## Background
After a stroke or a hand injury, many people cannot open and close the hand unaided, and therapy hours are few. We make small home-care appliances, with our own sewing, assembly and repair rooms. We want a pneumatic rehabilitation glove for the right hand, sold as a set with its table-top pump unit, wall adapter and massage ball.

## Goals
- Curl every digit and straighten it again, both under power: at least 170° in all for each finger and 95° for the thumb.
- Carry 0.05 kg at each fingertip throughout the travel.
- Let the user choose the strength, the session length and the time of one curl or stretch, from 6 s or less to 11 s or more.
- Let any digit rest while the others work.
- 20,000 sets a year, at a factory cost of 25 US dollars or less.

## Constraints
- Hands 170 to 185 mm long. Inside the glove, no hard part may touch the skin.
- Whole set: 700 g at most.
- Pump unit: within 130 x 110 x 65 mm, with hose and supply lead unplugged.
- Hose at least 0.8 m long. Its connection holds against a 12 N pull and comes off by hand below 40 N.
- Supply: 5 V, 5.5 W at most, from an adapter with two flat pins (NEMA 1-15) and a 5.5 x 2.1 mm barrel plug.
- The air line and all that it feeds must bear 1 bar.
- After a stop or a power cut the glove goes slack within 10 s, without help from the user.
- Pump unit: IP21 on the table. It bears 30 N on a key and 150 N from a hand leaning on its face.
- Our repair room must be able to change the pump with a screwdriver.

# The design

**What a finger asks of the air**

A load of 0.05 kg at the tip has its longest lever on a straight finger. The first bending line over the digit lies about 75 mm behind the tip's pad, so it needs 0.49 N x 75 mm = 0.037 N m. A stiff hand will want more. I also need power in both directions.

A flat bladder on the back of the finger is cheap, but it only pushes. Return springs strong enough to open a hand would eat most of the closing torque. A bellows lengthens under pressure and shortens under suction, so it does both jobs. The cloth beneath cannot lengthen, so the digit curls about the cloth's upper face.

Side by side, the folds of the index and middle bellows run 21.8 mm apart, axis to axis, at their closest. Crests 18.5 mm across leave about 3 mm between them. With roots of 10 mm, the mean section is about 144 mm². At 70 kPa that pushes with 10.1 N. The axis stands 12 mm above the cloth, which gives 0.121 N m closing. Suction of 45 kPa gives 0.078 N m opening. A much lower axis is not possible: a 9.25 mm crest radius over a 1.8 mm plate already uses 11 mm.

**Folds, clips and cloth**

Each finger bends in four groups of folds, 50 + 50 + 50 + 45 = 195°, and the thumb in three, 110° in all. A group that turns 50° must grow by 0.87 x 12 = 10.5 mm. A long group has 14.5 mm of folds at rest, and its four folds hold at least 34 mm of wall, so it can reach 25 mm. Four long groups cover 86 mm of finger, which is meant for the hand length asked for. The little finger gets 70 mm and the thumb 45 mm.

The bellows are blow moulded in soft PVC of 96 Shore A. It is cheap and bonds with solvent to itself and to ABS. The wall is 0.5 mm at the roots and thins to 0.2 mm at the crests, as blowing leaves it. The groove bottoms are rounded to 0.5 or 0.7 mm so that the parison can follow them.

I make each digit from a root over the hand and one section per bending group, lapped 5.4 mm inside a clip. One long moulding per digit would need three moulds where I have six, and would avoid 19 bonded laps a glove. In return, sections can be leak-tested singly, and a digit's length can change without a new mould. At 1 bar a lap carries 14.4 N over about 150 mm², or 0.1 MPa. Once the lengths have proved right on hands, I would blow each digit in one. The finger cloth is pieced in the same way, with 19 butt seams, each strapped by a plate.

Rigid ABS clips, 7 mm long, hold the lands between the groups. Rivets through the cloth would put hard heads against the skin. Instead, a 1.8 mm sole plate is sewn on top of the cloth through six holes, like a button, and the clip's legs are bonded to its face and two pegs. One clip and one plate serve every digit: 27 clips and 37 plates a glove, enough to pay for injection moulds. The cloth is 2 mm faced neoprene on the backs of the digits and 3 mm loop-faced neoprene round the hand, die cut. Pockets and loops of 1.5 mm neoprene hold the digits from below. Hook tape closes the wrap.

**Resting a digit within 5.5 W**

A solenoid valve for each digit would let the controller rest it. At 0.25 A each, five of them draw 6.25 W, more than the whole allowance. Held at half current they would still take 3.1 W, where the rest of the set leaves 1.25 W. They would also strain the cost aim. So all five digits share one air line, and each has a small hand valve at the cuff: an acetal plug in a rubber barrel, with a stop and a detent at each end of its quarter turn. A plain plug would keep the air in a digit that is shut while inflated, and the hand could stay clenched. So the slit in the plug's tail runs higher on one side, as a groove 0.8 mm deep, and opens the shut digit to the room. A PP manifold gathers the five lines into the hose, and no wire goes to the glove.

One diaphragm pump, 5 V and 0.5 A, supplies pressure and suction. Two three-port solenoid valves swap its outlet and inlet. With lamps and controller the total is 1.1 A, or 5.5 W. That leaves nothing for a pump that draws more at 70 kPa, and a pump switched straight on takes 1.4 A, the set up to 10 W. So the controller halves the solenoid valves' current once they have pulled in, to 0.25 A for the pair. Only then does it start the pump, at half voltage and so 0.7 A at most, and raise the voltage as the pump gains speed. The start then takes 0.7 + 0.25 + 0.1 = 1.05 A.

Pressure needs no sensor. A 0.25 mm bleed on the glove's line is always open, so the pump's speed sets the pressure. At 70 kPa I expect 0.75 l/min from the pump, about what this bleed passes; a 0.3 mm one would hold it near 60 kPa. On suction the controller runs the pump slower, to keep to 45 kPa. A relief valve opens at 75 kPa if the bleed clogs. The pause and power keys cut the drives' supply without the controller, and the bleed then empties the glove. Pressure also leaves forwards through the pump, which the resting solenoid valves put between the glove and the room.

The hose is 7 x 4 mm, with a thicker wall than the 6 x 4 mm tubes on the glove because it trails over the table. A bare barb would hold it, but with no set release. I use a round plug with an O-ring, caught by two sprung tongues. At 1 bar the air pushes it out with 0.1 x 39.6 mm² = 4 N.

**A box that sheds drips**

The case is two ABS shells, 115 x 95 x 54 mm, with 2.4 mm walls and 1.5° of draft. Separate buttons in open holes would let drips in. A closed polycarbonate film covers five key caps instead, and a smoked window covers the two digits. Both are stuck down flush. The vents are in the floor. A key moves only 0.25 mm at its switch, so a broad finger also lands on the deck round the cap; a narrow one loads the switch and the board.

The motor lies in a foam sleeve between two cradle ribs and a screwed saddle. The solenoid valves are taped between ribs. The board hangs from the upper shell, with three plugged leads for pump and valves. Each lead has a slack loop so that the top lifts off before anything is unplugged.

**Order of work**

The plates are sewn on while the cloth is flat, then the pockets and loops. The bellows sections are bonded into seat, laps and cap, the clips go over the lands, and each finished digit is pressed onto its plates. Tubes, valves and manifold push on. In the unit, the pump goes in first, then valves and fittings, then the top with its board. To change the pump: four screws underneath, two in the saddle, two tubes and one plug.

**Check against the brief**

- Range: 195° and 110° by layout; to be tested on stiff hands. I estimate that the folds' own spring takes nearly two thirds of the torque at full curl.
- 0.05 kg at the tip: straight, 0.121 N m against 0.037. Opening, suction gives 0.078 against the same 0.037. Fully curled, the tip is about 49 mm from the first bending line and needs 0.024, against an estimated 0.043 left. The hardest posture sets the working pressure: a finger's first group fully bent while the rest stays straight still needs 0.037, or 0.030 on the little finger. At 60 kPa only 0.026 would be left. At 70 kPa, 0.121 N m less the folds' 0.078 leaves 0.043, but folds a tenth stiffer than estimated would use up that margin. So the lift is to be tested in this posture, and at the fastest setting too, since the last few kPa come slowest. With all digits at work I expect a miss there: this posture takes 0.037 + 0.078 = 0.115 N m, or 66 kPa, where the pump gains only about 2 ml/s on the bleed. Getting there takes about 6 s from slack, and longer after suction, against a setting of 5 s. The longest settings leave time enough. For the fastest, the folds must take less torque, or the pump must give more flow at 66 kPa within the 5.5 W; this has to be settled before release.
- Phase time: settings of 5 to 13 s. From slack, a full curl needs about 107 ml of free air, 2.6 s of the pump's free flow, and longer as pressure climbs or after suction, so the fastest setting with all digits is to be tested.
- Strength and session length: a key each, but the controller's program behind them isn't shown yet and has to be tested. Resting a digit: met, by a hand valve for each.
- Hand length: to be tested on hands of 170 and 185 mm. Skin: met inside the glove, where only cloth and thread face it; the manifold hangs past the cuff and may touch the forearm, so it needs a cloth flap beneath, which isn't in the model yet.
- Mass: 600 g estimated, to be weighed.
- Unit size: met, 116.3 x 95 x 57 mm over socket flange, key rings and feet, against 130 x 110 x 65.
- Hose length: met, about 1 m against 0.8. Release: 22 to 30 N estimated, to be tested.
- Supply: the adapter has the two flat pins and the 5.5 x 2.1 mm plug asked for. Within 5.5 W by these sums. Running, 0.5 + 0.25 + 0.1 = 0.85 A, which leaves 0.25 A for what the pump may draw beyond its 0.5 A at 70 kPa, though its fuse, which holds 0.6 A, is sure to pass only 0.1 A of that; starting, 1.05 A. To be tested: the current at 70 kPa, whether the solenoid valves hold at half current, and whether the pump still starts against pressure at half voltage.
- 1 bar: to be tested on every lap and barb. Crests must also be measured on first mouldings, since thinner ones could buckle under suction. PVC tubes on ABS barbs need an ageing test.
- Slack within 10 s: about 7 s estimated for open digits after suction, when only the bleed lets air in; a 0.3 mm bleed would take 5 s, and this one has 0.69 of its area. After pressure the bleed alone would need about 13 s, so the glove relies on the way out through the pump as well. Both are to be tested. A digit whose valve is shut empties through the plug's groove, about 1 mm² wide, in under a second; the groove has to be tested for leaks with the valve open.
- IP21, 30 N on a key, 150 N on the face: to be tested.
- Pump change: met, if spare pumps are stocked with their lead and foam sleeve fitted; the lead is soldered to the motor.
- Cost: not costed. The single pump, hand valves, shared clips and absence of sensors serve it; sewing 37 plates and 19 seams and bonding 19 laps a glove work against it. Parts, moulds and labour have to be costed for 20,000 sets a year, against the 25 dollars, before release.

design.py (build123d, millimetres) builds the pieces and their assembly, and ends with product, the parts list, where each made piece names the folder of its shop programs. Its other words: bodies: what moves as one, the first standing still; joins: how the copies of a body hold; joints: a tree, each at 0 in the pose drawn; stops: copies that meet at the end of a range; cables: drawn only; order: each copy with the way it comes from, and how far; show: about six seconds of the product at work; stands: false if it is held, hung or bolted down; beside: lies by the product; slings: cloth or cord fast to two bodies; yearly: how many are made in a year; spec: the ratings, loads, sizes and flows of such a product; drives: what moves each axis; tools: tool points with their payload. Part 1 of 2:

FILE: design.py
"""Pneumatic hand rehabilitation glove, right hand, with its pump unit, adapter and massage ball."""

import math

from build123d import *


ON_FLOOR = (Align.CENTER, Align.CENTER, Align.MIN)
HANGING = (Align.CENTER, Align.CENTER, Align.MAX)
DRAFT = 1
DEEP_DRAFT = 0.6  # ribs, bosses and wells
LEAD_IN = 0.4

# The glove's own frame: x toward the little finger, y toward the tips, z out of the back of the hand.
GLOVE = Pos(0, 0, 152) * Rot(90, 0, 0)

# Bellows: soft PVC of 96 Shore A (50 MPa), with a polymeric plasticiser that stays out of the ABS
CREST_R = 9.25
ROOT_R = 5
CREST_ROUND = 0.7
ROOT_ROUNDS = {"Long": 0.7, "Short": 0.5, "Thumb": 0.5}  # at the bottom of the grooves
# The wall thins from root to crest, as blowing leaves it. Held straight, a group bows 0.14 at 0.6 bar and 1.3 at 1 bar; crests and lands stay round to -0.6 bar.
SKIN, CREST_SKIN = 0.5, 0.2
CUFF_L, LAP_L, BOND_PLAY = 6, 5.4, 0.05  # solvent-bonded laps
SPIGOT_R = ROOT_R - SKIN - BOND_PLAY
GROUPS = {"Long": (21.5, 4), "Short": (17.5, 4), "Thumb": (15, 3)}
# A root lies over the back of the hand; each group beyond is lapped into the last inside a clip, not blown in one with it
ROOTS = {"Finger root": ("Short",) * 3, "Little root": ("Short",) * 2, "Thumb root": ("Thumb",) * 2}
MOULDINGS = {**ROOTS, **{kind: (kind,) for kind in GROUPS}}

# Clips, tip caps and base seats
CLIP_L = 7
BAND_R = 8.5
AXIS_H = 12  # the bellows' axis over the cloth
EDGE_ROUND = 0.6
FOOT_W, FOOT_T, SEAT_TAIL = 20, 1.2, 1  # of the base seat
THROAT = 9.4  # between a clip's legs: the soft land is pushed through, and bonded in the bore
RING_R = 7.5
SOCKET_R = ROOT_R + BOND_PLAY
CAP_CHAMBER = 7.5
CAP_NOSE = 2.5
CAP_FACE_R = 34
# A sole plate is sewn on top of the cloth like a button, so that only thread faces the skin; its face and its two pegs are solvent-bonded to the legs
SOLE_T, SOLE_R, SOLE_TONGUE = 1.8, 1, (10, 11)  # the tongue lies under the folds
SOLE_FILLET = 0.9  # where the tongue leaves the plate
SEW_D, SEW_PITCH = 1.2, (3, 7.4)  # two rows of three holes, one on each side of a seam
PEG_X, PEG_D, PEG_L, PEG_LEAD_IN = 6.6, 1.8, 3.3, 0.3
LEG_Z = SOLE_T - AXIS_H

# Digits: their bellows from the base out, and the ranges of the fold groups that lie over the digit
ACTUATORS = {"Thumb": ("Thumb root",) + ("Thumb",) * 3, **dict.fromkeys(("Index", "Middle", "Ring"), ("Finger root",) + ("Long",) * 4),
             "Little": ("Little root",) + ("Short",) * 4}
FINGER_RANGES = {"knuckle": 50, "proximal": 50, "middle": 50, "tip": 45}  # 195 in all
THUMB_RANGES = {"base": 36, "knuckle": 37, "tip": 37}  # 110 in all
OVERSTRETCH = 5
FINGER_BASES = {"Index": (-40, 61.5, 5), "Middle": (-20, 71, -8), "Ring": (5.5, 63.5, -12.5), "Little": (29, 53, -17)}
THUMB_LINE = 13.5  # down the wrap's sloping facet
WRAP_CLIPS = 2  # of each digit stand on the wrap
PRESSURE_BAR, RELIEF_BAR, RATED_BAR, PHASE_S = 1.0, 0.75, 0.7, 5  # the pump's stall, which all is built to bear; the relief valve; full strength

# Cloth: faced neoprene
CLOTH_T = 2
WRAP_T = 3
POCKET_T = 1.5
HOOK_T = 1
WIDE, NARROW = 30, 26  # finger tabs
TABS = {"Thumb": "Thumb", "Index": "Long", "Middle": "Long", "Ring": "Ring", "Little": "Short"}  # the cut of each digit's cloth
TAB_TIPS = {"Long": (WIDE, 13), "Ring": (NARROW, 13), "Short": (NARROW, 13), "Thumb": (WIDE, 12)}  # width, and length past the tip cap's middle
POCKETS = {"Long": (9.5, 1), "Ring": (8.5, 1), "Short": (8.5, 1), "Thumb": (10.5, 2)}  # inner radius, and how many fold groups it runs back
POCKET_WALL, POCKET_MOUTH = 5.5, 2  # straight part under the seam; how far the mouth reaches past its clip's middle
POCKET_ROUND = 2  # where the seam allowance turns outward
LOOP_SPAN = (-6, 3)  # along the finger, from its clip
LOOP_DEPTH = 18  # a loop is as wide as its finger's pocket, and 66 or 63 round inside
WEB_DEPTHS = ((20.5, 9.5), (11.5, 15.5), (8.5, 31))  # how far each web runs up the fingers to its left and right
WEB_SLOPE, WEB_ROUND = 60, 0.5  # of a web's hollow edge: how steeply it leaves a finger, and its radius over its width
SEAM = ((-53, 88), (-26, 95, 40), (22, 88.5), (25, 81.5))  # of wrap and panel, between the clips
PANEL_WAIST = (-56.5, 105, 20)
# A fold turns the cloth under: its place (x outward, y along it), length, and steps of (outer radius, angle, flat)
THUMB_FOLD = (Pos(-68, 76.5) * Rot(0, 0, 212), 92.5, ((10, 45, 24), (10, 135, 0)))
HEEL_FOLD = (Pos(31.5, -1) * Rot(0, 0, -9), 77.5, ((6, 90, 5), (22, 90, 0)))
STRAP_FOLD = (Pos(-55.5, 100.5) * Rot(0, 0, 130), 21, ((6, 90, 30), (6, 90, 0)))
WEB_CORNER = (-72, 83, 3), (-65, 88.5, 3)
CUFF_EDGE = (0, -1.5, 40)
OUTER_FLAP = ((-26, -12, 10), (-4, -3, 30), (14, -1, 10), (14, 56, 18), (-45, 70, 30))
INNER_FLAP = ((-22, 66, 16), (-22, 2, 10))
STRAP_TAB = ((-81, 83, 5), (-69.5, 54, 12), (-50, 56, 8), (-51.8, 80, 30))
STRAP_TAIL = ((-27, 27, 5), (-10, 41, 5))
WRIST_HOOK = (Pos(-4, 30), 28, 44, 4)  # place, width, length, corner radius
STRAP_HOOK = (Pos(-62, 73) * Rot(0, 0, 20), 14, 26, 5)
THREAD_D, STITCH_INSET = 0.6, 2

# Air lines: tubes are (bore, outside), barbs (bore of their tube, length)
TUBE, HOSE, INNER_TUBE = (4, 6), (4, 7), (3, 5)
SEAT_BARB, VALVE_BARB, LONG_BARB, INNER_BARB = (4, 6.5), (4, 8), (4, 10), (3, 6.5)
BARB_STEM, BARB_CREST = 0.4, 1  # over the tube's bore
BARB_WALL = 0.8
TUBE_GRIP = 0.04  # the ends are drawn as stretched over their barbs: free, they are 1 smaller than the crest
TUBE_RUNOUT = 1

# Hand valves: x, y, z, direction of the flow, and how far the plug is turned from open
VALVE_TURN = 90
VALVES = {"Thumb": (-59, 5.5, -4, 103, VALVE_TURN), "Index": (-22, 14.5, 9, 120, VALVE_TURN), "Middle": (-5.8, 16, 12.5, 116, VALVE_TURN),
          "Ring": (10.4, 15.5, 9, 92, VALVE_TURN), "Little": (26.6, 15.5, 12.5, 89, 61)}
BARREL_R = 5
BARREL_SPAN = (-5.5, 4.5)
PLUG_R = 2.8  # at the cross hole
# The barrel of 90 Shore A grips the greased plug with 0.6 MPa: it turns with 0.03 N m, and leaves a detent with 0.05, or 4 N at a wing's tip.
PLUG_TIGHT = 0.1  # a side
LUG_R, LUG_LIFT, STOP_R, STOP_H = 0.8, 0.1, 3.8, 1.6
DETENT_R, DETENT_H, DETENT_L, DETENT_AT = 0.5, 0.4, 1, (4.15, 0.85)
PLUG_CATCH, PLUG_TAIL = 0.35, 2
PLUG_SLIT = (1.4, 5)
PLUG_VENT = 2  # from the plug's axis to the floor of the groove that vents a shut digit
WING_Z, WING_T = 10, 3
WING_SPAN, WING_W = 25, 4.2
HUB_R, HUB_HOLE_R = 5.2, 2.6

# Manifold
MANIFOLD = Pos(6, -27.5, 11) * Rot(0, 0, -1.5)
BRANCH_PITCH, BRANCHES, BRANCH_ROOT = 10, 4, 5.5
MANIFOLD_L, MANIFOLD_R = 43, 3
COLLAR_R, COLLAR_L = 3.6, 1.6
MAIN_BORE, BRANCH_BORE = 2.7, 2.2

# Pump unit, in its own frame: the face looks along z, the ports along x
CASE_W, CASE_D, CASE_R = 115, 95, 18
CASE_H = 54
HOST = Pos(-103, 34, CASE_D / 2) * Rot(90, 0, 0)
WALL = 2.4
SPLIT_Z = 34
CASE_DRAFT = 1.5
BOTTOM_R, RIM_R = 5, 0.7
LIP_T, LIP_H, LIP_PLAY = 1.1, 1.5, 0.2
RIM_W = 2.8
BAR_Y, BAR_W = 8.6, 1.4  # the rib between window and key panel
WINDOW_T, FILM_T, FACE_PLAY = 1, 0.3, 0.25  # window and key panel are stuck down flush with the rim, and shed what is spilt
DECK_Z = CASE_H - 3  # its underside
CASE_SCREWS = [(x, y) for x in (-40, 40) for y in (-38, 38)]
WELL_D, WELL_WALL = 6.4, 1.4
CASE_SCREW, BOARD_SCREW = (2.9, 9.5), (2.2, 6.5)  # thread-forming
PILOT = 0.8  # of the screw's diameter, at the mouth
FEET = [(x, y) for x in (-44, 44) for y in (-22, 22)]
FOOT_D, FOOT_H, FOOT_SINK = 10, 3, 0.5
VENTS = (Pos(24, -22), 5, 4.5, 2, 18)  # place, count, pitch, width, length
RIB_T = 1.5

# Keys and display: the panel is a closed film with a raised ring round each key, and flexes onto a cap over a tactile switch
SMALL_KEY_D, LARGE_KEY_D = 11.5, 13.5
KEYS = {"speed": (-37.5, -1.5, SMALL_KEY_D), "strength": (-18.5, -1.5, SMALL_KEY_D), "time": (0.5, -1.5, SMALL_KEY_D),
        "start": (-25, -25, LARGE_KEY_D), "power": (0.5, -25, LARGE_KEY_D)}
KEY_RING_W, KEY_RING_H = 1.5, 0.5
KEY_GAP, KEY_PAD_D, KEY_CROWN = 0.1, 4, 0.5  # only the middle of a cap meets the film, so a key takes about 4.5 N; a heavy finger lands on the deck
KEY_PLAY, KEY_WALL, KEY_FLANGE, KEY_GRIP = 0.4, 1.2, 1.2, 2
KEY_LIFT, BUTTON_PLAY = 0.5, 0.1  # the flange never holds its switch pressed
SWITCH_W, SWITCH_BODY_H, SWITCH_H, SWITCH_BUTTON_D, SWITCH_TRAVEL = 6, 3.5, 7, 3.5, 0.25  # tactile switch 6 x 6 x 7
SWITCH_LEGS = (9, 4.5, 0.7)  # span, pitch, width
DIGITS = ((-36, 22), (-11.5, 22))
DIGIT_W, DIGIT_H, SEGMENT_W, SEGMENT_GAP = 14, 20, 2.2, 1.1
MASK_W, MASK_H, MASK_PLAY = 18, 24, 0.3

# Board
BOARD_T = 1.6
BOARD_W, BOARD_D, BOARD_R = 106, 67, 3
JACK_AXIS, JACK_FRONT, JACK_SLEEVE, JACK_SIDE = 6.5, 13.7, 6, (4.7, 3)  # DC socket 5.5 x 2.1
JACK_BLOCK, JACK_L, JACK_MOUTH, JACK_DEEP, JACK_TAB, JACK_SLOT = (9, 3.5, 11), 14.5, 6.4, 9.5, (2.4, 0.4, 3.5), (3, 1)
BOARD_Z = SPLIT_Z + JACK_AXIS
BOARD_TOP = BOARD_Z + BOARD_T
BOARD_SCREWS = ((-49.5, 28), (-49.5, -12), (-9, -13.5), (47, -27), (47, 27))
BOARD_HOLE = 2.7
JACK_X, JACK_Y, JACK_HOLE = 54.5, -14, 10.5
JACK = Plane((JACK_X - JACK_FRONT, JACK_Y, BOARD_Z), (0, -1, 0), (0, 0, -1)).location
LEAD_SOCKETS = {"pump": (-49.5, -3), "curl valve": (-49.5, 16), "stretch valve": (-49.5, 6.5)}
LEAD_PITCH, LEAD_HOLE, LEAD_BODY, LEAD_WALL, LEAD_PLUG_H = 2, 0.75, (5.9, 4.5, 6), 0.55, 8  # JST PH
LEAD_OFFSET = -0.55  # of the housing from its pins

# Pump and solenoid valves
PUMP = Pos(-14, -15.5, 18) * Rot(0, 90, 0)  # at the motor's face, z toward the ports
MOTOR_D, MOTOR_L, MOTOR_TAGS = 24.4, 31, 18
PUMP_D, CRANKCASE_L, DIAPHRAGM_L, HEAD_L, PORT_PITCH = 27, 16, 2.5, 8.5, 9
SLEEVE_T, SLEEVE_L, SLEEVE_GAP, SLEEVE_SQUEEZE = 2, 24, 4, 0.65
CRADLE_R = MOTOR_D / 2 + SLEEVE_T - SLEEVE_SQUEEZE
SADDLE = Pos(PUMP.position.X - 13.5, PUMP.position.Y, PUMP.position.Z)
SADDLE_W, SADDLE_SCREWS, CRADLE_PITCH = 14, 38, 18
COIL_L, COIL_W, COIL_H, VALVE_HEAD_L = 20, 13, 15, 10
POCKET_PLAY = 0.2
CROSS = Pos(8, 13.5, SPLIT_Z)
FITTING_ROOT, FITTING_REACH, LINK_L = 2.5, 20, 16  # middle to a barb's shoulder; to the curl valve; a short tube
TEE = CROSS * Pos(-2 * FITTING_ROOT - LINK_L)
SOLENOIDS = {"curl": Pos(CROSS.position.X, CROSS.position.Y + FITTING_REACH, WALL + COIL_H / 2),
             "stretch": Pos(5, CROSS.position.Y, WALL + COIL_H / 2)}
RELIEF = TEE * Pos(0, FITTING_ROOT + LINK_L) * Rot(90, 0, 0)  # at the barb's shoulder, z toward its tip
RELIEF_D, RELIEF_BODY, RELIEF_CAP, RELIEF_VENT = 8, 10, 3, 1.5
BLEED = CROSS * Pos(0, -FITTING_ROOT - LINK_L) * Rot(-90, 0, 0)
BLEED_D, BLEED_BODY, BLEED_ORIFICE = 5, 5, 0.25

# Hose coupling, along z out of the case wall
COUPLING = Pos(CASE_W / 2, CROSS.position.Y, SPLIT_Z) * Rot(0, 90, 0)
COUPLING_FLATS, COUPLING_FLANGE_R, COUPLING_FLANGE_T, COUPLING_PLAY = 12, 7.8, 1.2, 0.12  # the neck is a hexagon
COUPLING_MOUTH, COUPLING_INSIDE = 1.3, -3.9  # outer faces of the two flanges
COUPLING_BORE, COUPLING_FLOOR, COUPLING_WALL = 7.1, -25.6, 1.2
MOUTH_BORE, HOOK_BORE, SEAL_LEAD_IN = 9.2, 7.9, 1.5  # the O-ring clears the hooks
# Two tongues with flat hooks meet the bead on their middle lines. They let go at 22 to 30 N (friction 0.2 to 0.3), against the 4 N with which the air pushes the plug out.
TONGUE_W, TONGUE_L, TONGUE_SLOT, TONGUE_RAMP, WINDOW_L = 5.2, 9, 1.1, 4, 3
TONGUE_TIP = COUPLING_INSIDE - TONGUE_L
CATCH_H, CATCH_LAND, CATCH_PLAY = 0.6, 0.5, 0.2  # a bead all round the plug
CATCH_IN, CATCH_OUT = 25, 45  # ramps, degrees
ORING_BORE, ORING_CORD, ORING_Z, GROOVE_D, GROOVE_W = 4.5, 1.5, -22.6, 4.7, 2.1
GRIP_R, GRIP_L, GRIP_FLANGE = 5, 12, (6, 1.6)  # the flange's radius and thickness
HOSE_REST = HOSE[1] / 2 + 0.1  # its axis, where it lies on the floor
HOSE_WAY = ((76, -10, 116), (114, -8, 93), (146, 6, 55), (158, 50, 21), (138, 115, HOSE_REST), (75, 175, HOSE_REST), (8, 160, HOSE_REST),
            (-2, 92, HOSE_REST), (52, 55, HOSE_REST), (108, 85, HOSE_REST), (108, 138, 13), (62, 146, 17), (34, 94, 31), (26, 34, 55))

# Adapter and ball
ADAPTER_L, ADAPTER_W, ADAPTER_H, ADAPTER_R = 58, 40, 27, 2.5
ADAPTER = Pos(20, -52, ADAPTER_W / 2) * Rot(0, 0, -25) * Rot(90, 0, 0)
PIN_PLATE, PIN_X, MAINS_PIN, MAINS_PITCH = (22, 28, 2), 14, (6.3, 1.5, 16), 12.7  # NEMA 1-15
PIN_PLACES = [Pos(PIN_X, side * MAINS_PITCH / 2, ADAPTER_H / 2 + PIN_PLATE[2]) for side in (-1, 1)]
PIN_ROOT, GROMMET_L, GROMMET_RIBS = 2, 13, 4
ADAPTER_SEAM = (4.5, 0.6)  # height over the middle, width
DC_PLUG = Pos(JACK_X, JACK_Y, SPLIT_Z) * Rot(0, 90, 0)
DC_BARREL, DC_GRIP = (5.5, 2.1, 9), (9.5, 20, 9)  # outside, bore, length; diameter, length, relief
BALL_R, BALL_WALL, SPIKE_R, SPIKE_L = 31, 2, 2.9, 7
SPIKE_ROWS = (1, 6, 12, 17, 21, 23, 23, 21, 17, 12, 6, 1)
BALL = Pos(96, -12, BALL_R + SPIKE_L)


def plan(place, x=0, y=0):
    point = (place * Pos(x, y)).position
    return point.X, point.Y


def outline(corners):
    """A face through corners (x, y) or (x, y, radius)."""
    points = [Vector(c[0], c[1]) for c in corners]
    turns = []
    for k, corner in enumerate(corners):
        here = points[k]
        back, on = (points[k - 1] - here).normalized(), (points[(k + 1) % len(points)] - here).normalized()
        setback = corner[2] / math.tan(math.radians(back.get_angle(on)) / 2) if len(corner) > 2 else 0
        turns.append((here + back * setback, here + on * setback, -back))
    with BuildSketch() as face:
        with BuildLine():
            for (_, last, _), (start, end, heading) in zip(turns[-1:] + turns, turns):
                if (start - last).length > 1e-6:
                    Line(last, start)
                if (end - start).length > 1e-6:
                    TangentArc(start, end, tangent=heading)
        make_face()
    return face.sketch


def rounded_corners(x0, y0, x1, y1, low, high):
    """A rectangle's corners, with one radius below and one above."""
    return [(x, y, r) if r else (x, y) for x, y, r in ((x0, y0, low), (x1, y0, low), (x1, y1, high), (x0, y1, high))]


def cut_from_sheet(corners, thickness):
    """A flat piece under z = 0."""
    with BuildPart() as piece:
        extrude(outline(corners), thickness, dir=(0, 0, -1))
    return piece.part


def turned(profile):
    """A solid about z from its half section (r, z)."""
    with BuildPart() as piece:
        with BuildSketch(Plane.XZ):
            with BuildLine():
                Polyline(*profile, close=True)
            make_face()
        revolve(axis=Axis.Z)
    return piece.part


def post(d, height, draft=DEEP_DRAFT):
    """A drafted round post on z = 0, d across at its free end."""
    return turned([(0, 0), (d / 2 + abs(height) * math.tan(math.radians(draft)), 0), (d / 2, height), (0, height)])


# ---- Bellows and clips

def run_of(groups):
    return sum(GROUPS[kind][0] for kind in groups)


def fold_line(kind, wall, crest_wall):
    """One fold from root to root as (r, y), under its outer face by wall at the roots and by crest_wall at the crest."""
    pitch, count = GROUPS[kind]
    step, tip, groove = (pitch - CLIP_L) / count, CREST_ROUND - crest_wall, ROOT_ROUNDS[kind] + wall
    root, crest = Vector(ROOT_R + ROOT_ROUNDS[kind], 0), Vector(CREST_R - CREST_ROUND, step / 2)  # centres of the rounds
    lean = math.atan2(step / 2, crest.X - root.X) - math.asin((tip + groove) / (crest - root).length)
    across = Vector(-math.sin(lean), math.cos(lean))
    with BuildLine() as line:
        foot = TangentArc((ROOT_R - wall, 0), root + across * groove, tangent=(0, 1))
        flank = Line(foot @ 1, crest - across * tip)
        ThreePointArc(flank @ 1, (CREST_R - crest_wall, step / 2), ((flank @ 1).X, step - (flank @ 1).Y))
        mirror([foot, flank], Plane.XZ.offset(-step / 2))
    return line.line


def bellows_span(name):
    """Where a bellows is trimmed; y = 0 is the middle of the clip that it starts in."""
    return CLIP_L / 2 - CUFF_L if name in ROOTS else CUFF_L - CLIP_L / 2 - LAP_L, run_of(MOULDINGS[name]) - CLIP_L / 2 + CUFF_L


def bellows_form(name, wall=0, crest_wall=0):
    """The solid inside a bellows' outer face, or inside its wall, run on past both ends. It ends in a cuff, and starts with one or with a spigot."""
    groups, (start, end) = MOULDINGS[name], bellows_span(name)
    cuff, spigot, shoulder = ROOT_R - wall, SPIGOT_R - wall, start + LAP_L + wall / 2
    base = [(cuff, start - CUFF_L)] if name in ROOTS else [
        (spigot - LEAD_IN / 2, start - CUFF_L), (spigot - LEAD_IN / 2, start), (spigot, start + 2 * LEAD_IN), (spigot, shoulder), (cuff, shoulder + cuff - spigot)]
    with BuildPart() as form:
        with BuildSketch():
            with BuildLine():
                Polyline((cuff, end - CUFF_L), (cuff, end + CUFF_L), (0, end + CUFF_L), (0, start - CUFF_L), *base, (cuff, CLIP_L / 2))
                for k, kind in enumerate(groups):
                    (pitch, count), clip_y = GROUPS[kind], run_of(groups[:k])
                    if k:
                        Line((cuff, clip_y - CLIP_L / 2), (cuff, clip_y + CLIP_L / 2))
                    for n in range(count):
                        add(fold_line(kind, wall, crest_wall).moved(Pos(0, clip_y + CLIP_L / 2 + n * (pitch - CLIP_L) / count)))
            make_face()
        revolve(axis=Axis.Y)
    return form.part


def bellows(name):
    start, end = bellows_span(name)
    with BuildPart() as piece:
        add(bellows_form(name))
        with Locations((0, (start + end) / 2)):
            Box(3 * CREST_R, end - start, 3 * CREST_R, mode=Mode.INTERSECT)
        add(bellows_form(name, SKIN, CREST_SKIN), mode=Mode.SUBTRACT)
    return piece.part


def make_finger_root_bellows():
    return bellows("Finger root")


def make_little_root_bellows():
    return bellows("Little root")


def make_thumb_root_bellows():
    return bellows("Thumb root")


def make_long_bellows():
    return bellows("Long")


def make_short_bellows():
    return bellows("Short")


def make_thumb_bellows():
    return bellows("Thumb")


def arch(back=0, front=0, foot=False):
    """A band on straight sides along y, run on below the cloth's face."""
    with BuildSketch(Plane.XZ) as face:
        Circle(BAND_R)
        Rectangle(2 * BAND_R, AXIS_H + FOOT_T, align=(Align.CENTER, Align.MAX))
        if foot:
            with Locations((0, LEG_Z)):
                Rectangle(FOOT_W, 2 * FOOT_T)
    with BuildPart() as form:
        extrude(face.sketch, CLIP_L / 2 + back, dir=(0, -1, 0), taper=DRAFT)
        extrude(face.sketch, CLIP_L / 2 + front, dir=(0, 1, 0), taper=DRAFT)
    return form.part


def tunnel(open_above):
    """The room between the legs: up into a clip's bore, or up to the ring of a cap or seat."""
    with BuildSketch(Plane.XZ) as face:
        Rectangle(THROAT, AXIS_H + 2 * FOOT_T, align=(Align.CENTER, Align.MAX))
        Circle(SOCKET_R if open_above else RING_R, mode=Mode.ADD if open_above else Mode.SUBTRACT)
    return face.sketch


def under_legs():
    """All that lies below a clip, with the two blind holes for its sole plate's pegs and room for the thread."""
    r, deep = PEG_D / 2 + BOND_PLAY, PEG_L + PEG_LEAD_IN
    with BuildPart() as room:
        with Locations((0, 0, LEG_Z)):
            Box(4 * FOOT_W, 4 * FOOT_W, 2 * FOOT_W, align=HANGING)
            Box(2 * SEW_PITCH[0] + SEW_D, 4 * FOOT_W, THREAD_D, align=ON_FLOOR)
            with GridLocations(2 * PEG_X, 0, 2, 1):
                add(turned([(0, 0), (r + PEG_LEAD_IN, 0), (r, PEG_LEAD_IN), (r, deep), (0, deep)]))
    return room.part


def cuff_socket(side):
    """The seat for a bellows' cuff on one side of a cap or seat."""
    with BuildPart() as socket:
        with Locations(Pos(0, side * CLIP_L / 2) * Rot(side * 90, 0, 0)):
            add(post(2 * SOCKET_R - BOND_PLAY, CUFF_L))
            Cone(SOCKET_R + LEAD_IN, SOCKET_R, LEAD_IN, align=ON_FLOOR)
    return socket.part


def make_clip():
    """It goes over a land of the bellows from above, and is bonded to it: that holds the land round, and sleeves a lap."""
    with BuildPart() as clip:
        add(arch())
        fillet(clip.edges().group_by(Axis.Y)[0] + clip.edges().group_by(Axis.Y)[-1], EDGE_ROUND)
        extrude(tunnel(True), CLIP_L / 2, both=True, taper=-DRAFT, mode=Mode.SUBTRACT)
        add(under_legs(), mode=Mode.SUBTRACT)
    return clip.part


def make_tip_cap():
    with BuildPart() as cap:
        add(arch(front=CAP_NOSE))
        with Locations((0, CLIP_L / 2 + CAP_NOSE - CAP_FACE_R - 0.1, -1)):
            Cylinder(CAP_FACE_R, 2 * FOOT_W, rotation=(0, 90, 0), mode=Mode.INTERSECT)  # the crowned end face
        fillet(cap.faces().sort_by(Axis.Y)[-1].edges() + cap.edges().group_by(Axis.Y)[0], EDGE_ROUND)
        extrude(tunnel(False).moved(Pos(0, -CLIP_L / 2)), CLIP_L - 1, dir=(0, 1, 0), taper=DRAFT, mode=Mode.SUBTRACT)
        add(cuff_socket(-1), mode=Mode.SUBTRACT)
        with Locations(Pos(0, -CLIP_L / 2) * Rot(-90, 0, 0)):
            add(post(2 * (ROOT_R - 2 * SKIN), CAP_CHAMBER, DRAFT), mode=Mode.SUBTRACT)
        add(under_legs(), mode=Mode.SUBTRACT)
    return cap.part


def make_sole_plate():
    """z = 0 is the cloth's upper face. Where two lengths of cloth meet under it, it straps their seam."""
    peg = PEG_D / 2
    with BuildPart() as plate:
        with BuildSketch() as face:
            RectangleRounded(2 * BAND_R, CLIP_L, EDGE_ROUND)
            RectangleRounded(*SOLE_TONGUE, SOLE_R)
            fillet(face.vertices().sort_by_distance((0, 0, 0))[:4], SOLE_FILLET)
            with GridLocations(*SEW_PITCH, 3, 2):
                Circle(SEW_D / 2, mode=Mode.SUBTRACT)
        extrude(amount=SOLE_T)
        with Locations((0, 0, SOLE_T)), GridLocations(2 * PEG_X, 0, 2, 1):
            add(turned([(0, 0), (peg, 0), (peg, PEG_L - PEG_LEAD_IN), (peg - PEG_LEAD_IN, PEG_L), (0, PEG_L)]))
    return plate.part


def barb_profile(size):
    """(r, z) from the shoulder to the tip."""
    bore, long = size
    stem, crest = (bore + BARB_STEM) / 2, (bore + BARB_CREST) / 2
    return [(stem, 0), (stem, 0.55 * long), (crest, 0.55 * long + 0.3), (bore / 2, long)]


def barb(size, root=1):
    """A hose barb along z; its stem starts root behind the shoulder."""
    profile = barb_profile(size)
    return turned([(0, -root), (profile[0][0], -root), *profile[1:], (0, size[1])])


def airway(size):
    return size[0] / 2 - BARB_WALL


SEAT_PORT = Pos(0, -CLIP_L / 2 - SEAT_TAIL) * Rot(90, 0, 0)


def make_base_seat():
    with BuildPart() as seat:
        add(arch(back=SEAT_TAIL, foot=True))
        for side in (-1, 1):
            extrude(tunnel(False).moved(Pos(0, side * SEAT_PORT.position.Y)), -SEAT_PORT.position.Y, dir=(0, side, 0), taper=DRAFT, mode=Mode.SUBTRACT)
        add(cuff_socket(1), mode=Mode.SUBTRACT)
        with Locations(SEAT_PORT):
            add(barb(SEAT_BARB))
            Cone(airway(SEAT_BARB) - 0.12, airway(SEAT_BARB), 2 * SEAT_BARB[1], mode=Mode.SUBTRACT)
        add(under_legs(), mode=Mode.SUBTRACT)
    return seat.part


# ---- Where the clips and fold groups stand

def fold_turns(fold):
    """For each step of a fold: where the outer face stands (x, z) and how far it has turned, after the curve and after the flat."""
    x = z = angle = 0
    for radius, turn, flat in fold[2]:
        a, b = math.radians(angle), math.radians(angle := angle + turn)
        x, z = x + radius * (math.sin(b) - math.sin(a)), z + radius * (math.cos(b) - math.cos(a))
        yield x, z, angle
        x, z = x + flat * math.cos(b), z - flat * math.sin(b)
        yield x, z, angle


def thumb_base():
    """The thumb's first clips stand on the wrap's sloping facet, the third on its edge."""
    (x, z, slope), *_ = fold_turns(THUMB_FOLD)
    return THUMB_FOLD[0] * Pos(x, WRAP_CLIPS * GROUPS["Thumb"][0], z) * Rot(0, slope, 0) * Pos(THUMB_LINE, 0, AXIS_H) * Rot(0, 0, 180)


BASES = {"Thumb": thumb_base(), **{name: Pos(x, y, AXIS_H) * Rot(0, 0, a) for name, (x, y, a) in FINGER_BASES.items()}}
CHAINS = {digit: [kind for name in lengths for kind in MOULDINGS[name]] for digit, lengths in ACTUATORS.items()}
FINGERS = tuple(FINGER_BASES)


def station(digit, k):
    """The frame of a digit's clip k: 0 is the base seat, the last the tip cap. Fold group k ends there."""
    return BASES[digit] * Pos(0, run_of(CHAINS[digit][:k]))


def sole(digit, k):
    return station(digit, k % (len(CHAINS[digit]) + 1)) * Pos(0, 0, -AXIS_H)


def hinges(digit):
    """Fold group: name and range of its axis."""
    ranges = THUMB_RANGES if digit == "Thumb" else FINGER_RANGES
    return dict(enumerate(ranges.items(), len(CHAINS[digit]) - len(ranges) + 1))


def tabs_of(kind):
    return [digit for digit in TABS if TABS[digit] == kind]


def tab_pitch(kind):
    """From clip to clip on that cut of cloth."""
    return GROUPS[CHAINS[tabs_of(kind)[0]][-1]][0]


def root_clip(digit):
    """The last clip on the hand."""
    return min(hinges(digit)) - 1


def tab_edge(digit, side, up=0):
    """A point on a finger tab's left (-1) or right edge, up from its root."""
    return plan(sole(digit, root_clip(digit)), side * TAB_TIPS[TABS[digit]][0] / 2, up)


# ---- Cloth

def fold_ends(fold, x=0):
    return [plan(fold[0], x, 0), plan(fold[0], x, fold[1])]


def fold_depth(fold):
    return [*fold_turns(fold)][-1][1]


def flap_corners(fold, corners):
    return [fold_ends(fold, [*fold_turns(fold)][-1][0])[1], *corners, fold_ends(fold, [*fold_turns(fold)][-1][0])[0]]


def folded_side(fold, thickness):
    """The cloth from the start of a fold round to its flap."""
    rows = [(0, 0, 0), *fold_turns(fold)]
    with BuildPart() as side:
        with BuildSketch(Plane(fold[0] * Rot(90, 0, 0))):
            with BuildLine():
                ends = []
                for t in (0, thickness):
                    points = [Vector(x, z) + Vector(0, -t).rotate(Axis.Z, -a) for x, z, a in rows]
                    for k, (start, end) in enumerate(zip(points, points[1:])):
                        if k % 2 == 0:
                            TangentArc(start, end, tangent=Vector(1, 0).rotate(Axis.Z, -rows[k][2]))
                        elif (end - start).length > 1e-6:
                            Line(start, end)
                    ends.append((points[0], points[-1]))
                for outer, inner in zip(*ends):
                    Line(outer, inner)
            make_face()
        extrude(amount=-fold[1])
    return side.part


def folded_cloth(corners, thickness, folds):
    """A flat back under z = 0, and for each (fold, flap) the side and the flap under the palm."""
    with BuildPart() as cloth:
        extrude(outline(corners), thickness, dir=(0, 0, -1))
        for fold, flap in folds:
            add(folded_side(fold, thickness))
            extrude(outline(flap_corners(fold, flap)).moved(Pos(0, 0, fold_depth(fold))), thickness, dir=(0, 0, 1))
    return cloth.part


def wrap_corners():
    return [*fold_ends(THUMB_FOLD), CUFF_EDGE, *fold_ends(HEEL_FOLD), *SEAM[::-1], *WEB_CORNER[::-1]]


WRAP_FOLDS = ((THUMB_FOLD, OUTER_FLAP), (HEEL_FOLD, INNER_FLAP))
STRAP_FOLDS = ((STRAP_FOLD, STRAP_TAIL),)


def make_wrap():
    return folded_cloth(wrap_corners(), WRAP_T, WRAP_FOLDS)


def strap_corners():
    return [*fold_ends(STRAP_FOLD), *STRAP_TAB]


def make_web_strap():
    return folded_cloth(strap_corners(), CLOTH_T, STRAP_FOLDS)


def web_corners(left, right, up_left, up_right):
    """The hollow edge between two fingers, from the right one to the left."""
    start, end = Vector(tab_edge(right, -1, up_right)), Vector(tab_edge(left, 1, up_left))
    hollow = (start + end) / 2 + (end - start).rotate(Axis.Z, 90) * math.tan(math.radians(WEB_SLOPE)) / 2
    return [(start.X, start.Y), (hollow.X, hollow.Y, WEB_ROUND * (end - start).length), (end.X, end.Y)]


def panel_corners():
    def root(digit):
        return [tab_edge(digit, side) for side in (1, -1)]

    corners = [*SEAM, fold_ends(HEEL_FOLD)[1], *root("Little")]
    for left, right, ups in [*zip(FINGERS, FINGERS[1:], WEB_DEPTHS)][::-1]:
        corners += [*web_corners(left, right, *ups), *root(left)]
    return [*corners, PANEL_WAIST]


def make_back_panel():
    """The finger tabs are pieced on, a strip to each fold group, instead of cut in one with it."""
    return cut_from_sheet(panel_corners(), CLOTH_T)


def hook_corners(patch):
    _, wide, long, radius = patch
    return rounded_corners(-wide / 2, -long / 2, wide / 2, long / 2, radius, radius)


def make_wrist_hook():
    return cut_from_sheet(hook_corners(WRIST_HOOK), HOOK_T)


def make_strap_hook():
    return cut_from_sheet(hook_corners(STRAP_HOOK), HOOK_T)


def strip_corners(kind):
    """The cloth from the middle of one clip to the middle of the next. Its seams lie where nothing flexes, and a sole plate carries the pull across each."""
    wide = TAB_TIPS[kind][0]
    return rounded_corners(-wide / 2, -tab_pitch(kind), wide / 2, 0, 0, 0)


def make_long_strip():
    return cut_from_sheet(strip_corners("Long"), CLOTH_T)


def make_ring_strip():
    return cut_from_sheet(strip_corners("Ring"), CLOTH_T)


def make_short_strip():
    return cut_from_sheet(strip_corners("Short"), CLOTH_T)


def make_thumb_strip():
    return cut_from_sheet(strip_corners("Thumb"), CLOTH_T)


def tab_corners(kind):
    wide, past = TAB_TIPS[kind]
    return rounded_corners(-wide / 2, -tab_pitch(kind), wide / 2, past, 0, wide / 2)


def make_long_tab():
    return cut_from_sheet(tab_corners("Long"), CLOTH_T)


def make_ring_tab():
    return cut_from_sheet(tab_corners("Ring"), CLOTH_T)


def make_short_tab():
    return cut_from_sheet(tab_corners("Short"), CLOTH_T)


def make_thumb_tab():
    return cut_from_sheet(tab_corners("Thumb"), CLOTH_T)


def pocket_mouth(kind):
    return -POCKETS[kind][1] * tab_pitch(kind) - POCKET_MOUTH


def pocket_form(kind, wall, more=0):
    """The fingertip's shape under its tab, with a wall round it; more runs it on past both open sides."""
    wide, past = TAB_TIPS[kind]
    radius, centre = POCKETS[kind][0] + wall, past - wide / 2
    with BuildPart() as form:
        with BuildSketch(Plane.XY.offset(-POCKET_WALL)):
            with Locations((0, centre)):
                Circle(radius)
                Rectangle(2 * radius, centre - pocket_mouth(kind) + more, align=(Align.CENTER, Align.MAX))
            split(bisect_by=Plane.YZ)
        revolve(axis=Axis((0, 0, -POCKET_WALL), (0, 1, 0)), revolution_arc=180)
        extrude(form.faces().filter_by(Plane.XY).sort_by(Axis.Z)[-1], POCKET_WALL + more)
    return form.part


def pocket_rim(kind):
    """The seam allowance lies flat under the tab, out to its edge."""
    wide, past = TAB_TIPS[kind]
    return rounded_corners(-wide / 2, pocket_mouth(kind), wide / 2, past, 0, wide / 2)


def pocket_turn(solid, kind, wall):
    """The edges where a pocket's side meets its seam allowance, on its inner face (wall 0) or its outer one."""
    wide, past = TAB_TIPS[kind]
    spine = Edge.make_line((0, pocket_mouth(kind) - wide, -wall), (0, past - wide / 2, -wall))
    return [edge for edge in solid.edges().filter_by_position(Axis.Z, -wall - 0.01, -wall + 0.01)
            if all(abs(spine.distance_to(edge @ at) - POCKETS[kind][0] - wall) < 0.01 for at in (0, 0.5, 1))]


def pocket(kind):
    with BuildPart() as cloth:
        add(pocket_form(kind, POCKET_T))
        extrude(outline(pocket_rim(kind)), POCKET_T, dir=(0, 0, -1))
        add(pocket_form(kind, 0, 1), mode=Mode.SUBTRACT)
        for wall in (0, POCKET_T):
            fillet(pocket_turn(cloth.part, kind, wall), POCKET_ROUND - wall)
    return cloth.part


def make_long_pocket():
    return pocket("Long")


def make_ring_pocket():
    return pocket("Ring")


def make_short_pocket():
    return pocket("Short")


def make_thumb_pocket():
    return pocket("Thumb")


def loop_face(kind, wall):
    """Corners (x, z) of a loop's inner face (wall 0) or its outer one, from one seam allowance round the finger to the other."""
    radius = POCKETS[kind][0] + wall
    half = [(radius, -LOOP_DEPTH - wall, radius), (radius, -wall, POCKET_ROUND - wall), (TAB_TIPS[kind][0] / 2, -wall)]
    return [(-x, *rest) for x, *rest in half[::-1]] + half


def loop(kind):
    """The band round the middle of a finger, with a seam allowance turned outward at each end."""
    with BuildPart() as band:
        with BuildSketch(Plane.XZ.offset(-LOOP_SPAN[0])):
            add(outline([*loop_face(kind, 0), *loop_face(kind, POCKET_T)[::-1]]))
        extrude(amount=LOOP_SPAN[1] - LOOP_SPAN[0], dir=(0, 1, 0))
    return band.part


def make_wide_loop():
    return loop("Long")


def make_narrow_loop():
    return loop("Short")


# ---- Hand valves, manifold and tubes

def seat_radius(z):
    """The plug's sealing taper."""
    return PLUG_R + z * math.tan(math.radians(DRAFT))


VALVE_PORTS = [Rot(0, 90 * side, 0) * Pos(0, 0, BARREL_R) for side in (1, -1)]  # to the digit, to the manifold


def valve_seat():
    low, high = BARREL_SPAN
    return turned([(0, low), (seat_radius(low), low), (seat_radius(high - LEAD_IN), high - LEAD_IN), (seat_radius(high) + LEAD_IN, high), (0, high)])


def make_valve_body():
    """A quarter of its rim is cut away for the plug's lug, which passes a detent before each stop."""
    low, high = BARREL_SPAN
    with BuildPart() as body:
        with BuildSketch():
            Circle(BARREL_R)
        extrude(amount=high + STOP_H, taper=DRAFT)
        with BuildSketch():
            Circle(BARREL_R)
        extrude(amount=low, taper=DRAFT)
        with BuildSketch(Plane.XY.offset(high)):
            Circle(STOP_R)
            with Locations((-LUG_R, -LUG_R)):
                Rectangle(2 * BARREL_R, 2 * BARREL_R, align=(Align.MIN, Align.MIN))
        extrude(amount=STOP_H, mode=Mode.SUBTRACT)
        with Locations((0, 0, high + DETENT_H - DETENT_R)), Locations(Pos(*DETENT_AT) * Rot(0, 90, 0), Pos(*DETENT_AT[::-1]) * Rot(90, 0, 0)):
            Cylinder(DETENT_R, DETENT_L)
        with Locations(*VALVE_PORTS):
            add(barb(VALVE_BARB, BARREL_R / 2))
        add(valve_seat(), mode=Mode.SUBTRACT)
        Cylinder(airway(VALVE_BARB), 2 * (BARREL_R + VALVE_BARB[1]), rotation=(0, 90, 0), mode=Mode.SUBTRACT)
    return body.part


def hub_hole():
    """Cores out the plug from above, down to the cross hole's roof."""
    top = WING_Z + WING_T
    return turned([(0, 2.6), (1.5, 2.6), (1.7, WING_Z + 0.5), (HUB_HOLE_R - 0.2, WING_Z + 1), (HUB_HOLE_R, top), (0, top)])


def make_valve_plug():
    """Its cross hole lies along the wings: along the tube is open, across it shut. Shut, a groove up from the tail's slit opens the digit to the room."""
    low, high = BARREL_SPAN
    neck, tail = low - 0.05, low - PLUG_TAIL
    stem = seat_radius(neck) + PLUG_TIGHT
    crown = seat_radius(high) + PLUG_TIGHT
    with BuildPart() as plug:
        with BuildSketch(Plane.XY.offset(WING_Z)) as wings:
            Circle(HUB_R)
            SlotOverall(WING_SPAN, WING_W)
            fillet(wings.vertices().filter_by_position(Axis.X, -HUB_R, HUB_R), 1.5)
        extrude(amount=WING_T)
        fillet(plug.edges().group_by(Axis.Z)[-1], 0.8)
        add(turned([(0, tail), (stem - 0.3, tail), (stem + PLUG_CATCH, neck - 0.4), (stem + PLUG_CATCH, neck), (stem, neck), (crown, high),
                    (crown + 0.6, high + 0.1), (crown + 0.6, high + 0.8), (crown, high + 0.9), (crown, WING_Z - 0.5), (HUB_R - 0.1, WING_Z), (0, WING_Z)]))
        with Locations(Pos(0, 0, high + LUG_LIFT + LUG_R) * Rot(0, 90, 0)):
            Cylinder(LUG_R, BARREL_R - 0.1, align=ON_FLOOR)
        add(hub_hole(), mode=Mode.SUBTRACT)
        Cylinder(airway(VALVE_BARB), 2 * BARREL_R, rotation=(0, 90, 0), mode=Mode.SUBTRACT)
        with Locations((0, 0, tail)):
            Box(PLUG_SLIT[0], 2 * BARREL_R, PLUG_SLIT[1], align=ON_FLOOR, mode=Mode.SUBTRACT)
        with Locations((0, -PLUG_VENT, tail)):
            Box(PLUG_SLIT[0], BARREL_R, -tail, align=(Align.CENTER, Align.MAX, Align.MIN), mode=Mode.SUBTRACT)
    return plug.part


def valve_place(digit):
    x, y, z, flow, _ = VALVES[digit]
    return Pos(x, y, z) * Rot(0, 0, flow)


def plug_place(digit):
    return valve_place(digit) * Rot(0, 0, VALVES[digit][-1])


BRANCH_PORTS = [Pos((k - (BRANCHES - 1) / 2) * BRANCH_PITCH, BRANCH_ROOT) * Rot(-90, 0, 0) for k in range(BRANCHES)]
END_PORTS = [Rot(0, 90 * side, 0) * Pos(0, 0, MANIFOLD_L / 2) for side in (-1, 1)]  # thumb, hose


def make_manifold():
    with BuildPart() as manifold:
        Cylinder(MANIFOLD_R, MANIFOLD_L, rotation=(0, 90, 0))
        with GridLocations((MANIFOLD_L - COLLAR_L) / 2, 0, 3, 1):
            Cylinder(COLLAR_R, COLLAR_L, rotation=(0, 90, 0))
        with Locations(*END_PORTS):
            add(barb(LONG_BARB))
        with Locations(*BRANCH_PORTS):
            add(barb(LONG_BARB, BRANCH_ROOT))
            with Locations((0, 0, -BRANCH_ROOT)):
                Cylinder(BRANCH_BORE / 2, BRANCH_ROOT + LONG_BARB[1], align=ON_FLOOR, mode=Mode.SUBTRACT)
        Cylinder(MAIN_BORE / 2, MANIFOLD_L + 2 * LONG_BARB[1], rotation=(0, 90, 0), mode=Mode.SUBTRACT)
    return manifold.part


def tube_end(size, barb_size):
    """A tube's end, swollen over its barb."""
    bore, outside = size
    wall, long = (outside - bore) / 2, barb_size[1] + TUBE_RUNOUT
    inner = [(r - TUBE_GRIP, z) for r, z in barb_profile(barb_size)]
    swell = [(inner[0][0] + wall, 0), (inner[0][0] + wall, inner[1][1] / 3), (inner[2][0] + wall, inner[2][1]), (outside / 2, long)]
    with BuildPart() as end:
        with BuildSketch(Plane.XZ):
            with BuildLine():
                Polyline(swell[0], *inner, (bore / 2, long), swell[-1])
                Spline(*swell, tangents=((0, 1), (0, 1)))
            make_face()
        revolve(axis=Axis.Z)
    return end.part


def arcs_through(points, first, last):
    """A smooth path that leaves along first and arrives along last: two arcs from each point to the next."""
    headings = [(c - b).normalized() + (b - a).normalized() for a, b, c in zip(points, points[1:], points[2:])]
    headings = [first, *[Vector(h.X, h.Y, h.Z if at.Z > HOSE_REST else 0).normalized() for h, at in zip(headings, points[1:])], last]
    with BuildLine() as path:
        for a, b, u, v in zip(points, points[1:], headings, headings[1:]):
            chord = b - a
            if chord.cross(u).length + chord.cross(v).length < 1e-6:
                Line(a, b)
                continue
            lead = chord.dot(u + v)
            reach = chord.length ** 2 / (lead + math.sqrt(lead ** 2 + 2 * (1 - u.dot(v)) * chord.length ** 2))
            joint = (a + b + (u - v) * reach) / 2
            arc = TangentArc(a, joint, tangent=u)
            TangentArc(joint, b, tangent=arc % 1)
    return path.wire()


def tube(name):
    """A tube from barb to barb, in the frame of the first."""
    size, (start, first), (end, second), way = TUBES[name]
    into = start.inverse()
    near, far = Plane(start).offset(first[1] + TUBE_RUNOUT), Plane(end).offset(second[1] + TUBE_RUNOUT)
    path = into * arcs_through([near.origin, *map(Vector, way), far.origin], near.z_dir, -far.z_dir)
    with BuildPart() as piece:
        with BuildSketch(Plane.XY.offset(first[1] + TUBE_RUNOUT)):
            Circle(size[1] / 2)
            Circle(size[0] / 2, mode=Mode.SUBTRACT)
        sweep(path=path)
        add(tube_end(size, first))
        with Locations(into * end):
            add(tube_end(size, second))
    return piece.part


# ---- Pump unit: shells and face

def case_outline(inset):
    with BuildSketch(Plane.XY.offset(SPLIT_Z)) as face:
        RectangleRounded(CASE_W - 2 * inset, CASE_D - 2 * inset, CASE_R - inset)
    return face.sketch


def tub(inset):
    with BuildPart() as form:
        extrude(case_outline(inset), SPLIT_Z - inset, dir=(0, 0, -1), taper=CASE_DRAFT)
        fillet(form.edges().group_by(Axis.Z)[0], BOTTOM_R - inset)
    return form.part


def hood(inset, top):
    with BuildPart() as form:
        extrude(case_outline(inset), top - SPLIT_Z, dir=(0, 0, 1), taper=CASE_DRAFT)
        fillet(form.edges().group_by(Axis.Z)[-1], RIM_R)
    return form.part


def port_notches(side):
    """Half of each port, in the shell below (-1) or above the split."""
    with BuildPart() as notches:
        with BuildSketch(Plane.YZ.offset(CASE_W / 2)):
            with Locations((JACK_Y, SPLIT_Z - side * LIP_H)):
                SlotCenterToCenter(2 * LIP_H, JACK_HOLE, rotation=90)
            with Locations((COUPLING.position.Y, SPLIT_Z)):
                neck = RegularPolygon(COUPLING_FLATS / 2 + COUPLING_PLAY, 6, major_radius=False)
            with Locations((COUPLING.position.Y, SPLIT_Z - side * LIP_H)):
                Rectangle(2 * neck.radius, 2 * LIP_H)
        extrude(amount=2 * WALL, both=True)
    return notches.part


def underside_pockets():
    """Screw wells and seats for the feet."""
    with BuildPart() as pockets:
        with Locations(*CASE_SCREWS):
            add(post(WELL_D, SPLIT_Z - WALL))
        with Locations(*FEET):
            Cylinder(FOOT_D / 2 + 0.25, FOOT_SINK, align=ON_FLOOR)
    return pockets.part


def pilot_hole(screw, height):
    """The cored hole in a boss that stands on z = 0."""
    return post(PILOT * screw[0], height, -DEEP_DRAFT)


def saddle_screws():
    return [plan(SADDLE, 0, side * SADDLE_SCREWS / 2) for side in (-1, 1)]

def make_lower_shell():
    cradle_h = SADDLE.position.Z - WALL
    with BuildPart() as shell:
        add(tub(0))
        add(tub(WALL), mode=Mode.SUBTRACT)
        extrude(case_outline(WALL - LIP_T) - case_outline(WALL), LIP_H, dir=(0, 0, 1))
        add(port_notches(-1), mode=Mode.SUBTRACT)
        with Locations(*[(x, y, WALL) for x, y in CASE_SCREWS]):
            add(post(WELL_D + 2 * WELL_WALL, SPLIT_Z - WALL))
        add(underside_pockets(), mode=Mode.SUBTRACT)
        with Locations(*[(x, y, SPLIT_Z) for x, y in CASE_SCREWS]):
            Cylinder(CASE_SCREW[0] / 2 + 0.2, WALL, align=HANGING, mode=Mode.SUBTRACT)
        # the pump's cradle and the saddle's bosses
        with BuildSketch(Plane.XY.offset(WALL)):
            with Locations(plan(SADDLE)), GridLocations(CRADLE_PITCH, 0, 2, 1):
                Rectangle(RIB_T + 0.1, 2 * (CRADLE_R + WALL))
        extrude(amount=cradle_h - WALL, taper=DEEP_DRAFT)
        with Locations(SADDLE):
            Cylinder(CRADLE_R, SLEEVE_L, rotation=(0, 90, 0), mode=Mode.SUBTRACT)
        with Locations(*[(x, y, WALL) for x, y in saddle_screws()]):
            add(post(2 * CASE_SCREW[0], cradle_h))
            add(pilot_hole(CASE_SCREW, cradle_h), mode=Mode.SUBTRACT)
        # pockets for the solenoid valves
        with BuildSketch(Plane.XY.offset(WALL)):
            with Locations(*[plan(place, -(VALVE_HEAD_L + COIL_L) / 2) for place in SOLENOIDS.values()]), GridLocations(0, COIL_W + RIB_T + 2 * POCKET_PLAY, 1, 2):
                Rectangle(COIL_L - 4, RIB_T)
        extrude(amount=3 * WALL, taper=DEEP_DRAFT)
        place, count, pitch, wide, long = VENTS
        with BuildSketch():
            with Locations(place), GridLocations(pitch, 0, count, 1):
                SlotOverall(long, wide, rotation=90)
        extrude(amount=WALL, mode=Mode.SUBTRACT)
    return shell.part


def face_corners(side, play=0):
    """The window's recess above the bar (1), or the key panel's below it."""
    x, y, r = CASE_W / 2 - RIM_W - play, CASE_D / 2 - RIM_W - play, CASE_R - RIM_W - play
    edge = BAR_Y + side * (BAR_W / 2 + play)
    return rounded_corners(-x, edge, x, y, 0.5, r) if side > 0 else rounded_corners(-x, -y, x, edge, r, 0.5)


def make_upper_shell():
    with BuildPart() as shell:
        add(hood(0, CASE_H))
        add(hood(WALL, DECK_Z), mode=Mode.SUBTRACT)
        extrude(case_outline(WALL - LIP_T - LIP_PLAY), LIP_H + LIP_PLAY, dir=(0, 0, 1), mode=Mode.SUBTRACT)
        add(port_notches(1), mode=Mode.SUBTRACT)
        for side, recess in ((-1, FILM_T), (1, WINDOW_T)):
            extrude(outline(face_corners(side)).moved(Pos(0, 0, CASE_H)), recess, dir=(0, 0, -1), mode=Mode.SUBTRACT)
        for screws, screw, foot in ((CASE_SCREWS, CASE_SCREW, SPLIT_Z), (BOARD_SCREWS, BOARD_SCREW, BOARD_TOP)):
            with Locations(*[(x, y, DECK_Z) for x, y in screws]):
                add(post(2 * screw[0], foot - DECK_Z))
                add(pilot_hole(screw, foot - DECK_Z), mode=Mode.SUBTRACT)
        with BuildSketch(Plane.XY.offset(DECK_Z)):
            for x, y, d in KEYS.values():
                with Locations((x, y)):
                    Circle(d / 2 + KEY_PLAY)
            with Locations(*DIGITS):
                Rectangle(MASK_W + MASK_PLAY, MASK_H + MASK_PLAY)
        extrude(amount=CASE_H - DECK_Z, mode=Mode.SUBTRACT)
    return shell.part


def make_display_window():
    return cut_from_sheet(face_corners(1, FACE_PLAY), WINDOW_T)


def key_rings():
    """A round ridge on z = 0 about each key."""
    with BuildPart() as rings:
        for x, y, d in KEYS.values():
            with BuildSketch(Plane.XZ.shift_origin((x, 0, 0)).offset(-y)):
                with BuildLine():
                    ridge = ThreePointArc((d / 2 - KEY_RING_W, 0), ((d - KEY_RING_W) / 2, KEY_RING_H), (d / 2, 0))
                    Line(ridge @ 1, ridge @ 0)
                make_face()
            revolve(axis=Axis((x, y, 0), (0, 0, 1)))
    return rings.part


def make_key_panel():
    """It has no opening; the embossed rings mark the keys and ease their stroke."""
    with BuildPart() as panel:
        add(cut_from_sheet(face_corners(-1, FACE_PLAY), FILM_T))
        add(key_rings())
        add(key_rings().moved(Pos(0, 0, -FILM_T)), mode=Mode.SUBTRACT)
    return panel.part


KEY_Z = DECK_Z - KEY_FLANGE - KEY_LIFT  # the flange's underside


def key(d):
    """A hollow cap with a crowned top, that sits on its switch's button and is captive under the deck; z = 0 is under the flange."""
    r, top, seat = d / 2, CASE_H - FILM_T - KEY_GAP - KEY_Z, BOARD_TOP + SWITCH_H - KEY_Z
    brim, grip, stem = top - KEY_CROWN, SWITCH_BUTTON_D / 2 + BUTTON_PLAY, SWITCH_BUTTON_D / 2 + KEY_WALL
    roof = brim - KEY_WALL
    return turned([(0, top), (KEY_PAD_D / 2, top), (r - 0.3, brim), (r - 0.06, brim - 0.3), (r, KEY_FLANGE), (r + KEY_FLANGE, KEY_FLANGE),
                   (r + KEY_FLANGE, 0), (r - KEY_WALL, 0), (r - KEY_WALL - 0.06, roof), (stem + 0.1, roof), (stem, seat - KEY_GRIP), (grip + 0.2, seat - KEY_GRIP),
                   (grip, seat - KEY_GRIP + 0.3), (grip, seat), (grip - 0.5, seat), (grip - 0.55, roof), (0, roof)])


def make_small_key():
    return key(SMALL_KEY_D)


def make_large_key():
    return key(LARGE_KEY_D)


def segments():
    """Segments a to g of a digit: x, y, direction, length."""
    x, y = (DIGIT_W - SEGMENT_W) / 2, (DIGIT_H - SEGMENT_W) / 2
    across, upright = 2 * (x - SEGMENT_GAP), y - 2 * SEGMENT_GAP
    return [(0, y, 0, across), (x, y / 2, 90, upright), (x, -y / 2, 90, upright), (0, -y, 0, across),
            (-x, -y / 2, 90, upright), (-x, y / 2, 90, upright), (0, 0, 0, across)]


MASK_T = CASE_H - WINDOW_T - BOARD_TOP - MASK_PLAY


def make_digit_mask():
    """Seven light wells, one over each lamp, and two cored pockets."""
    with BuildPart() as mask:
        with BuildSketch():
            RectangleRounded(MASK_W, MASK_H, 1)
        extrude(amount=MASK_T, taper=DEEP_DRAFT)
        with BuildSketch(Plane.XY.offset(MASK_T)):
            for x, y, direction, long in segments():
                with Locations((x, y)):
                    SlotOverall(long, SEGMENT_W, rotation=direction)
        extrude(amount=-MASK_T, taper=DEEP_DRAFT, mode=Mode.SUBTRACT)
        with BuildSketch():
            with GridLocations(0, (DIGIT_H - SEGMENT_W) / 2, 1, 2):
                RectangleRounded(DIGIT_W - 2 * (SEGMENT_W + RIB_T), (DIGIT_H - 3 * SEGMENT_W) / 2 - 2 * RIB_T, 0.8)
        extrude(amount=MASK_T - 1.5, taper=DEEP_DRAFT, mode=Mode.SUBTRACT)
    return mask.part


# ---- Pump unit: board and its sockets

def jack_slots():
    """Place and direction of the slots for the centre pin, the sleeve and the switch."""
    return [(plan(JACK), 90), (plan(JACK, 0, -JACK_SLEEVE), 90), (plan(JACK, JACK_SIDE[0], -JACK_SIDE[1]), 0)]


def lead_place(name):
    return Plane((*LEAD_SOCKETS[name], BOARD_Z), (0, 1, 0), (0, 0, -1)).location


def make_board():
    with BuildPart() as board:
        with BuildSketch():
            RectangleRounded(BOARD_W, BOARD_D, BOARD_R)
            with Locations(*BOARD_SCREWS):
                Circle(BOARD_HOLE / 2, mode=Mode.SUBTRACT)
            with Locations(*LEAD_SOCKETS.values()), GridLocations(0, LEAD_PITCH, 1, 2):
                Circle(LEAD_HOLE / 2, mode=Mode.SUBTRACT)
            for place, direction in jack_slots():
                with Locations(place):
                    SlotOverall(*JACK_SLOT, rotation=direction, mode=Mode.SUBTRACT)
        extrude(amount=BOARD_T)
    return board.part


def make_switch_body():
    span, pitch, leg = SWITCH_LEGS
    with BuildPart() as body:
        Box(SWITCH_W, SWITCH_W, SWITCH_BODY_H, align=ON_FLOOR)
        with GridLocations(0, pitch, 1, 2):
            Box(span, leg, 0.3, align=ON_FLOOR)
        with Locations((0, 0, SWITCH_BODY_H)):
            Cylinder(SWITCH_BUTTON_D / 2 + 0.1, 2.6, mode=Mode.SUBTRACT)
    return body.part


def make_switch_button():
    with BuildPart() as button:
        with Locations((0, 0, SWITCH_H)):
            Cylinder(SWITCH_BUTTON_D / 2, SWITCH_H - SWITCH_BODY_H + 0.8, align=HANGING)
        chamfer(button.edges().group_by(Axis.Z)[-1], 0.15)
    return button.part


def make_jack():
    wide, block, high = JACK_BLOCK
    with BuildPart() as jack:
        with BuildSketch(Plane.XZ.offset(JACK_FRONT)):
            Rectangle(wide, high, align=(Align.CENTER, Align.MIN))
        extrude(amount=-block)
        with BuildSketch(Plane.XZ.offset(JACK_FRONT)):
            Rectangle(wide, JACK_AXIS, align=(Align.CENTER, Align.MIN))
            with Locations((0, JACK_AXIS)):
                Circle(0.9 * (high - JACK_AXIS))
        extrude(amount=-JACK_L)
        with BuildSketch(Plane.XZ.offset(JACK_FRONT)):
            with Locations((0, JACK_AXIS)):
                Circle(JACK_MOUTH / 2)
                Circle(DC_BARREL[1] / 2 - 0.02, mode=Mode.SUBTRACT)
        extrude(amount=-JACK_DEEP, mode=Mode.SUBTRACT)
        with Locations((0, 0), (0, -JACK_SLEEVE)):
            Box(*JACK_TAB, align=HANGING)
        with Locations(Pos(JACK_SIDE[0], -JACK_SIDE[1]) * Rot(0, 0, 90)):
            Box(JACK_TAB[0], JACK_TAB[1] + 0.05, 2 * JACK_TAB[2])
    return jack.part


def make_lead_socket():
    wide, deep, high = LEAD_BODY
    with BuildPart() as socket:
        with Locations((0, LEAD_OFFSET)):
            Box(wide, deep, high, align=ON_FLOOR)
        with Locations((0, LEAD_OFFSET, 1.5)):
            Box(wide - 2 * LEAD_WALL, deep - 2 * LEAD_WALL, high, align=ON_FLOOR, mode=Mode.SUBTRACT)
            Box(LEAD_PITCH, deep, high, align=(Align.CENTER, Align.MIN, Align.MIN), mode=Mode.SUBTRACT)  # keyway
        with Locations((0, 0, -3.4)), GridLocations(LEAD_PITCH, 0, 2, 1):
            Cylinder(0.3, 8.5, align=ON_FLOOR)
    return socket.part
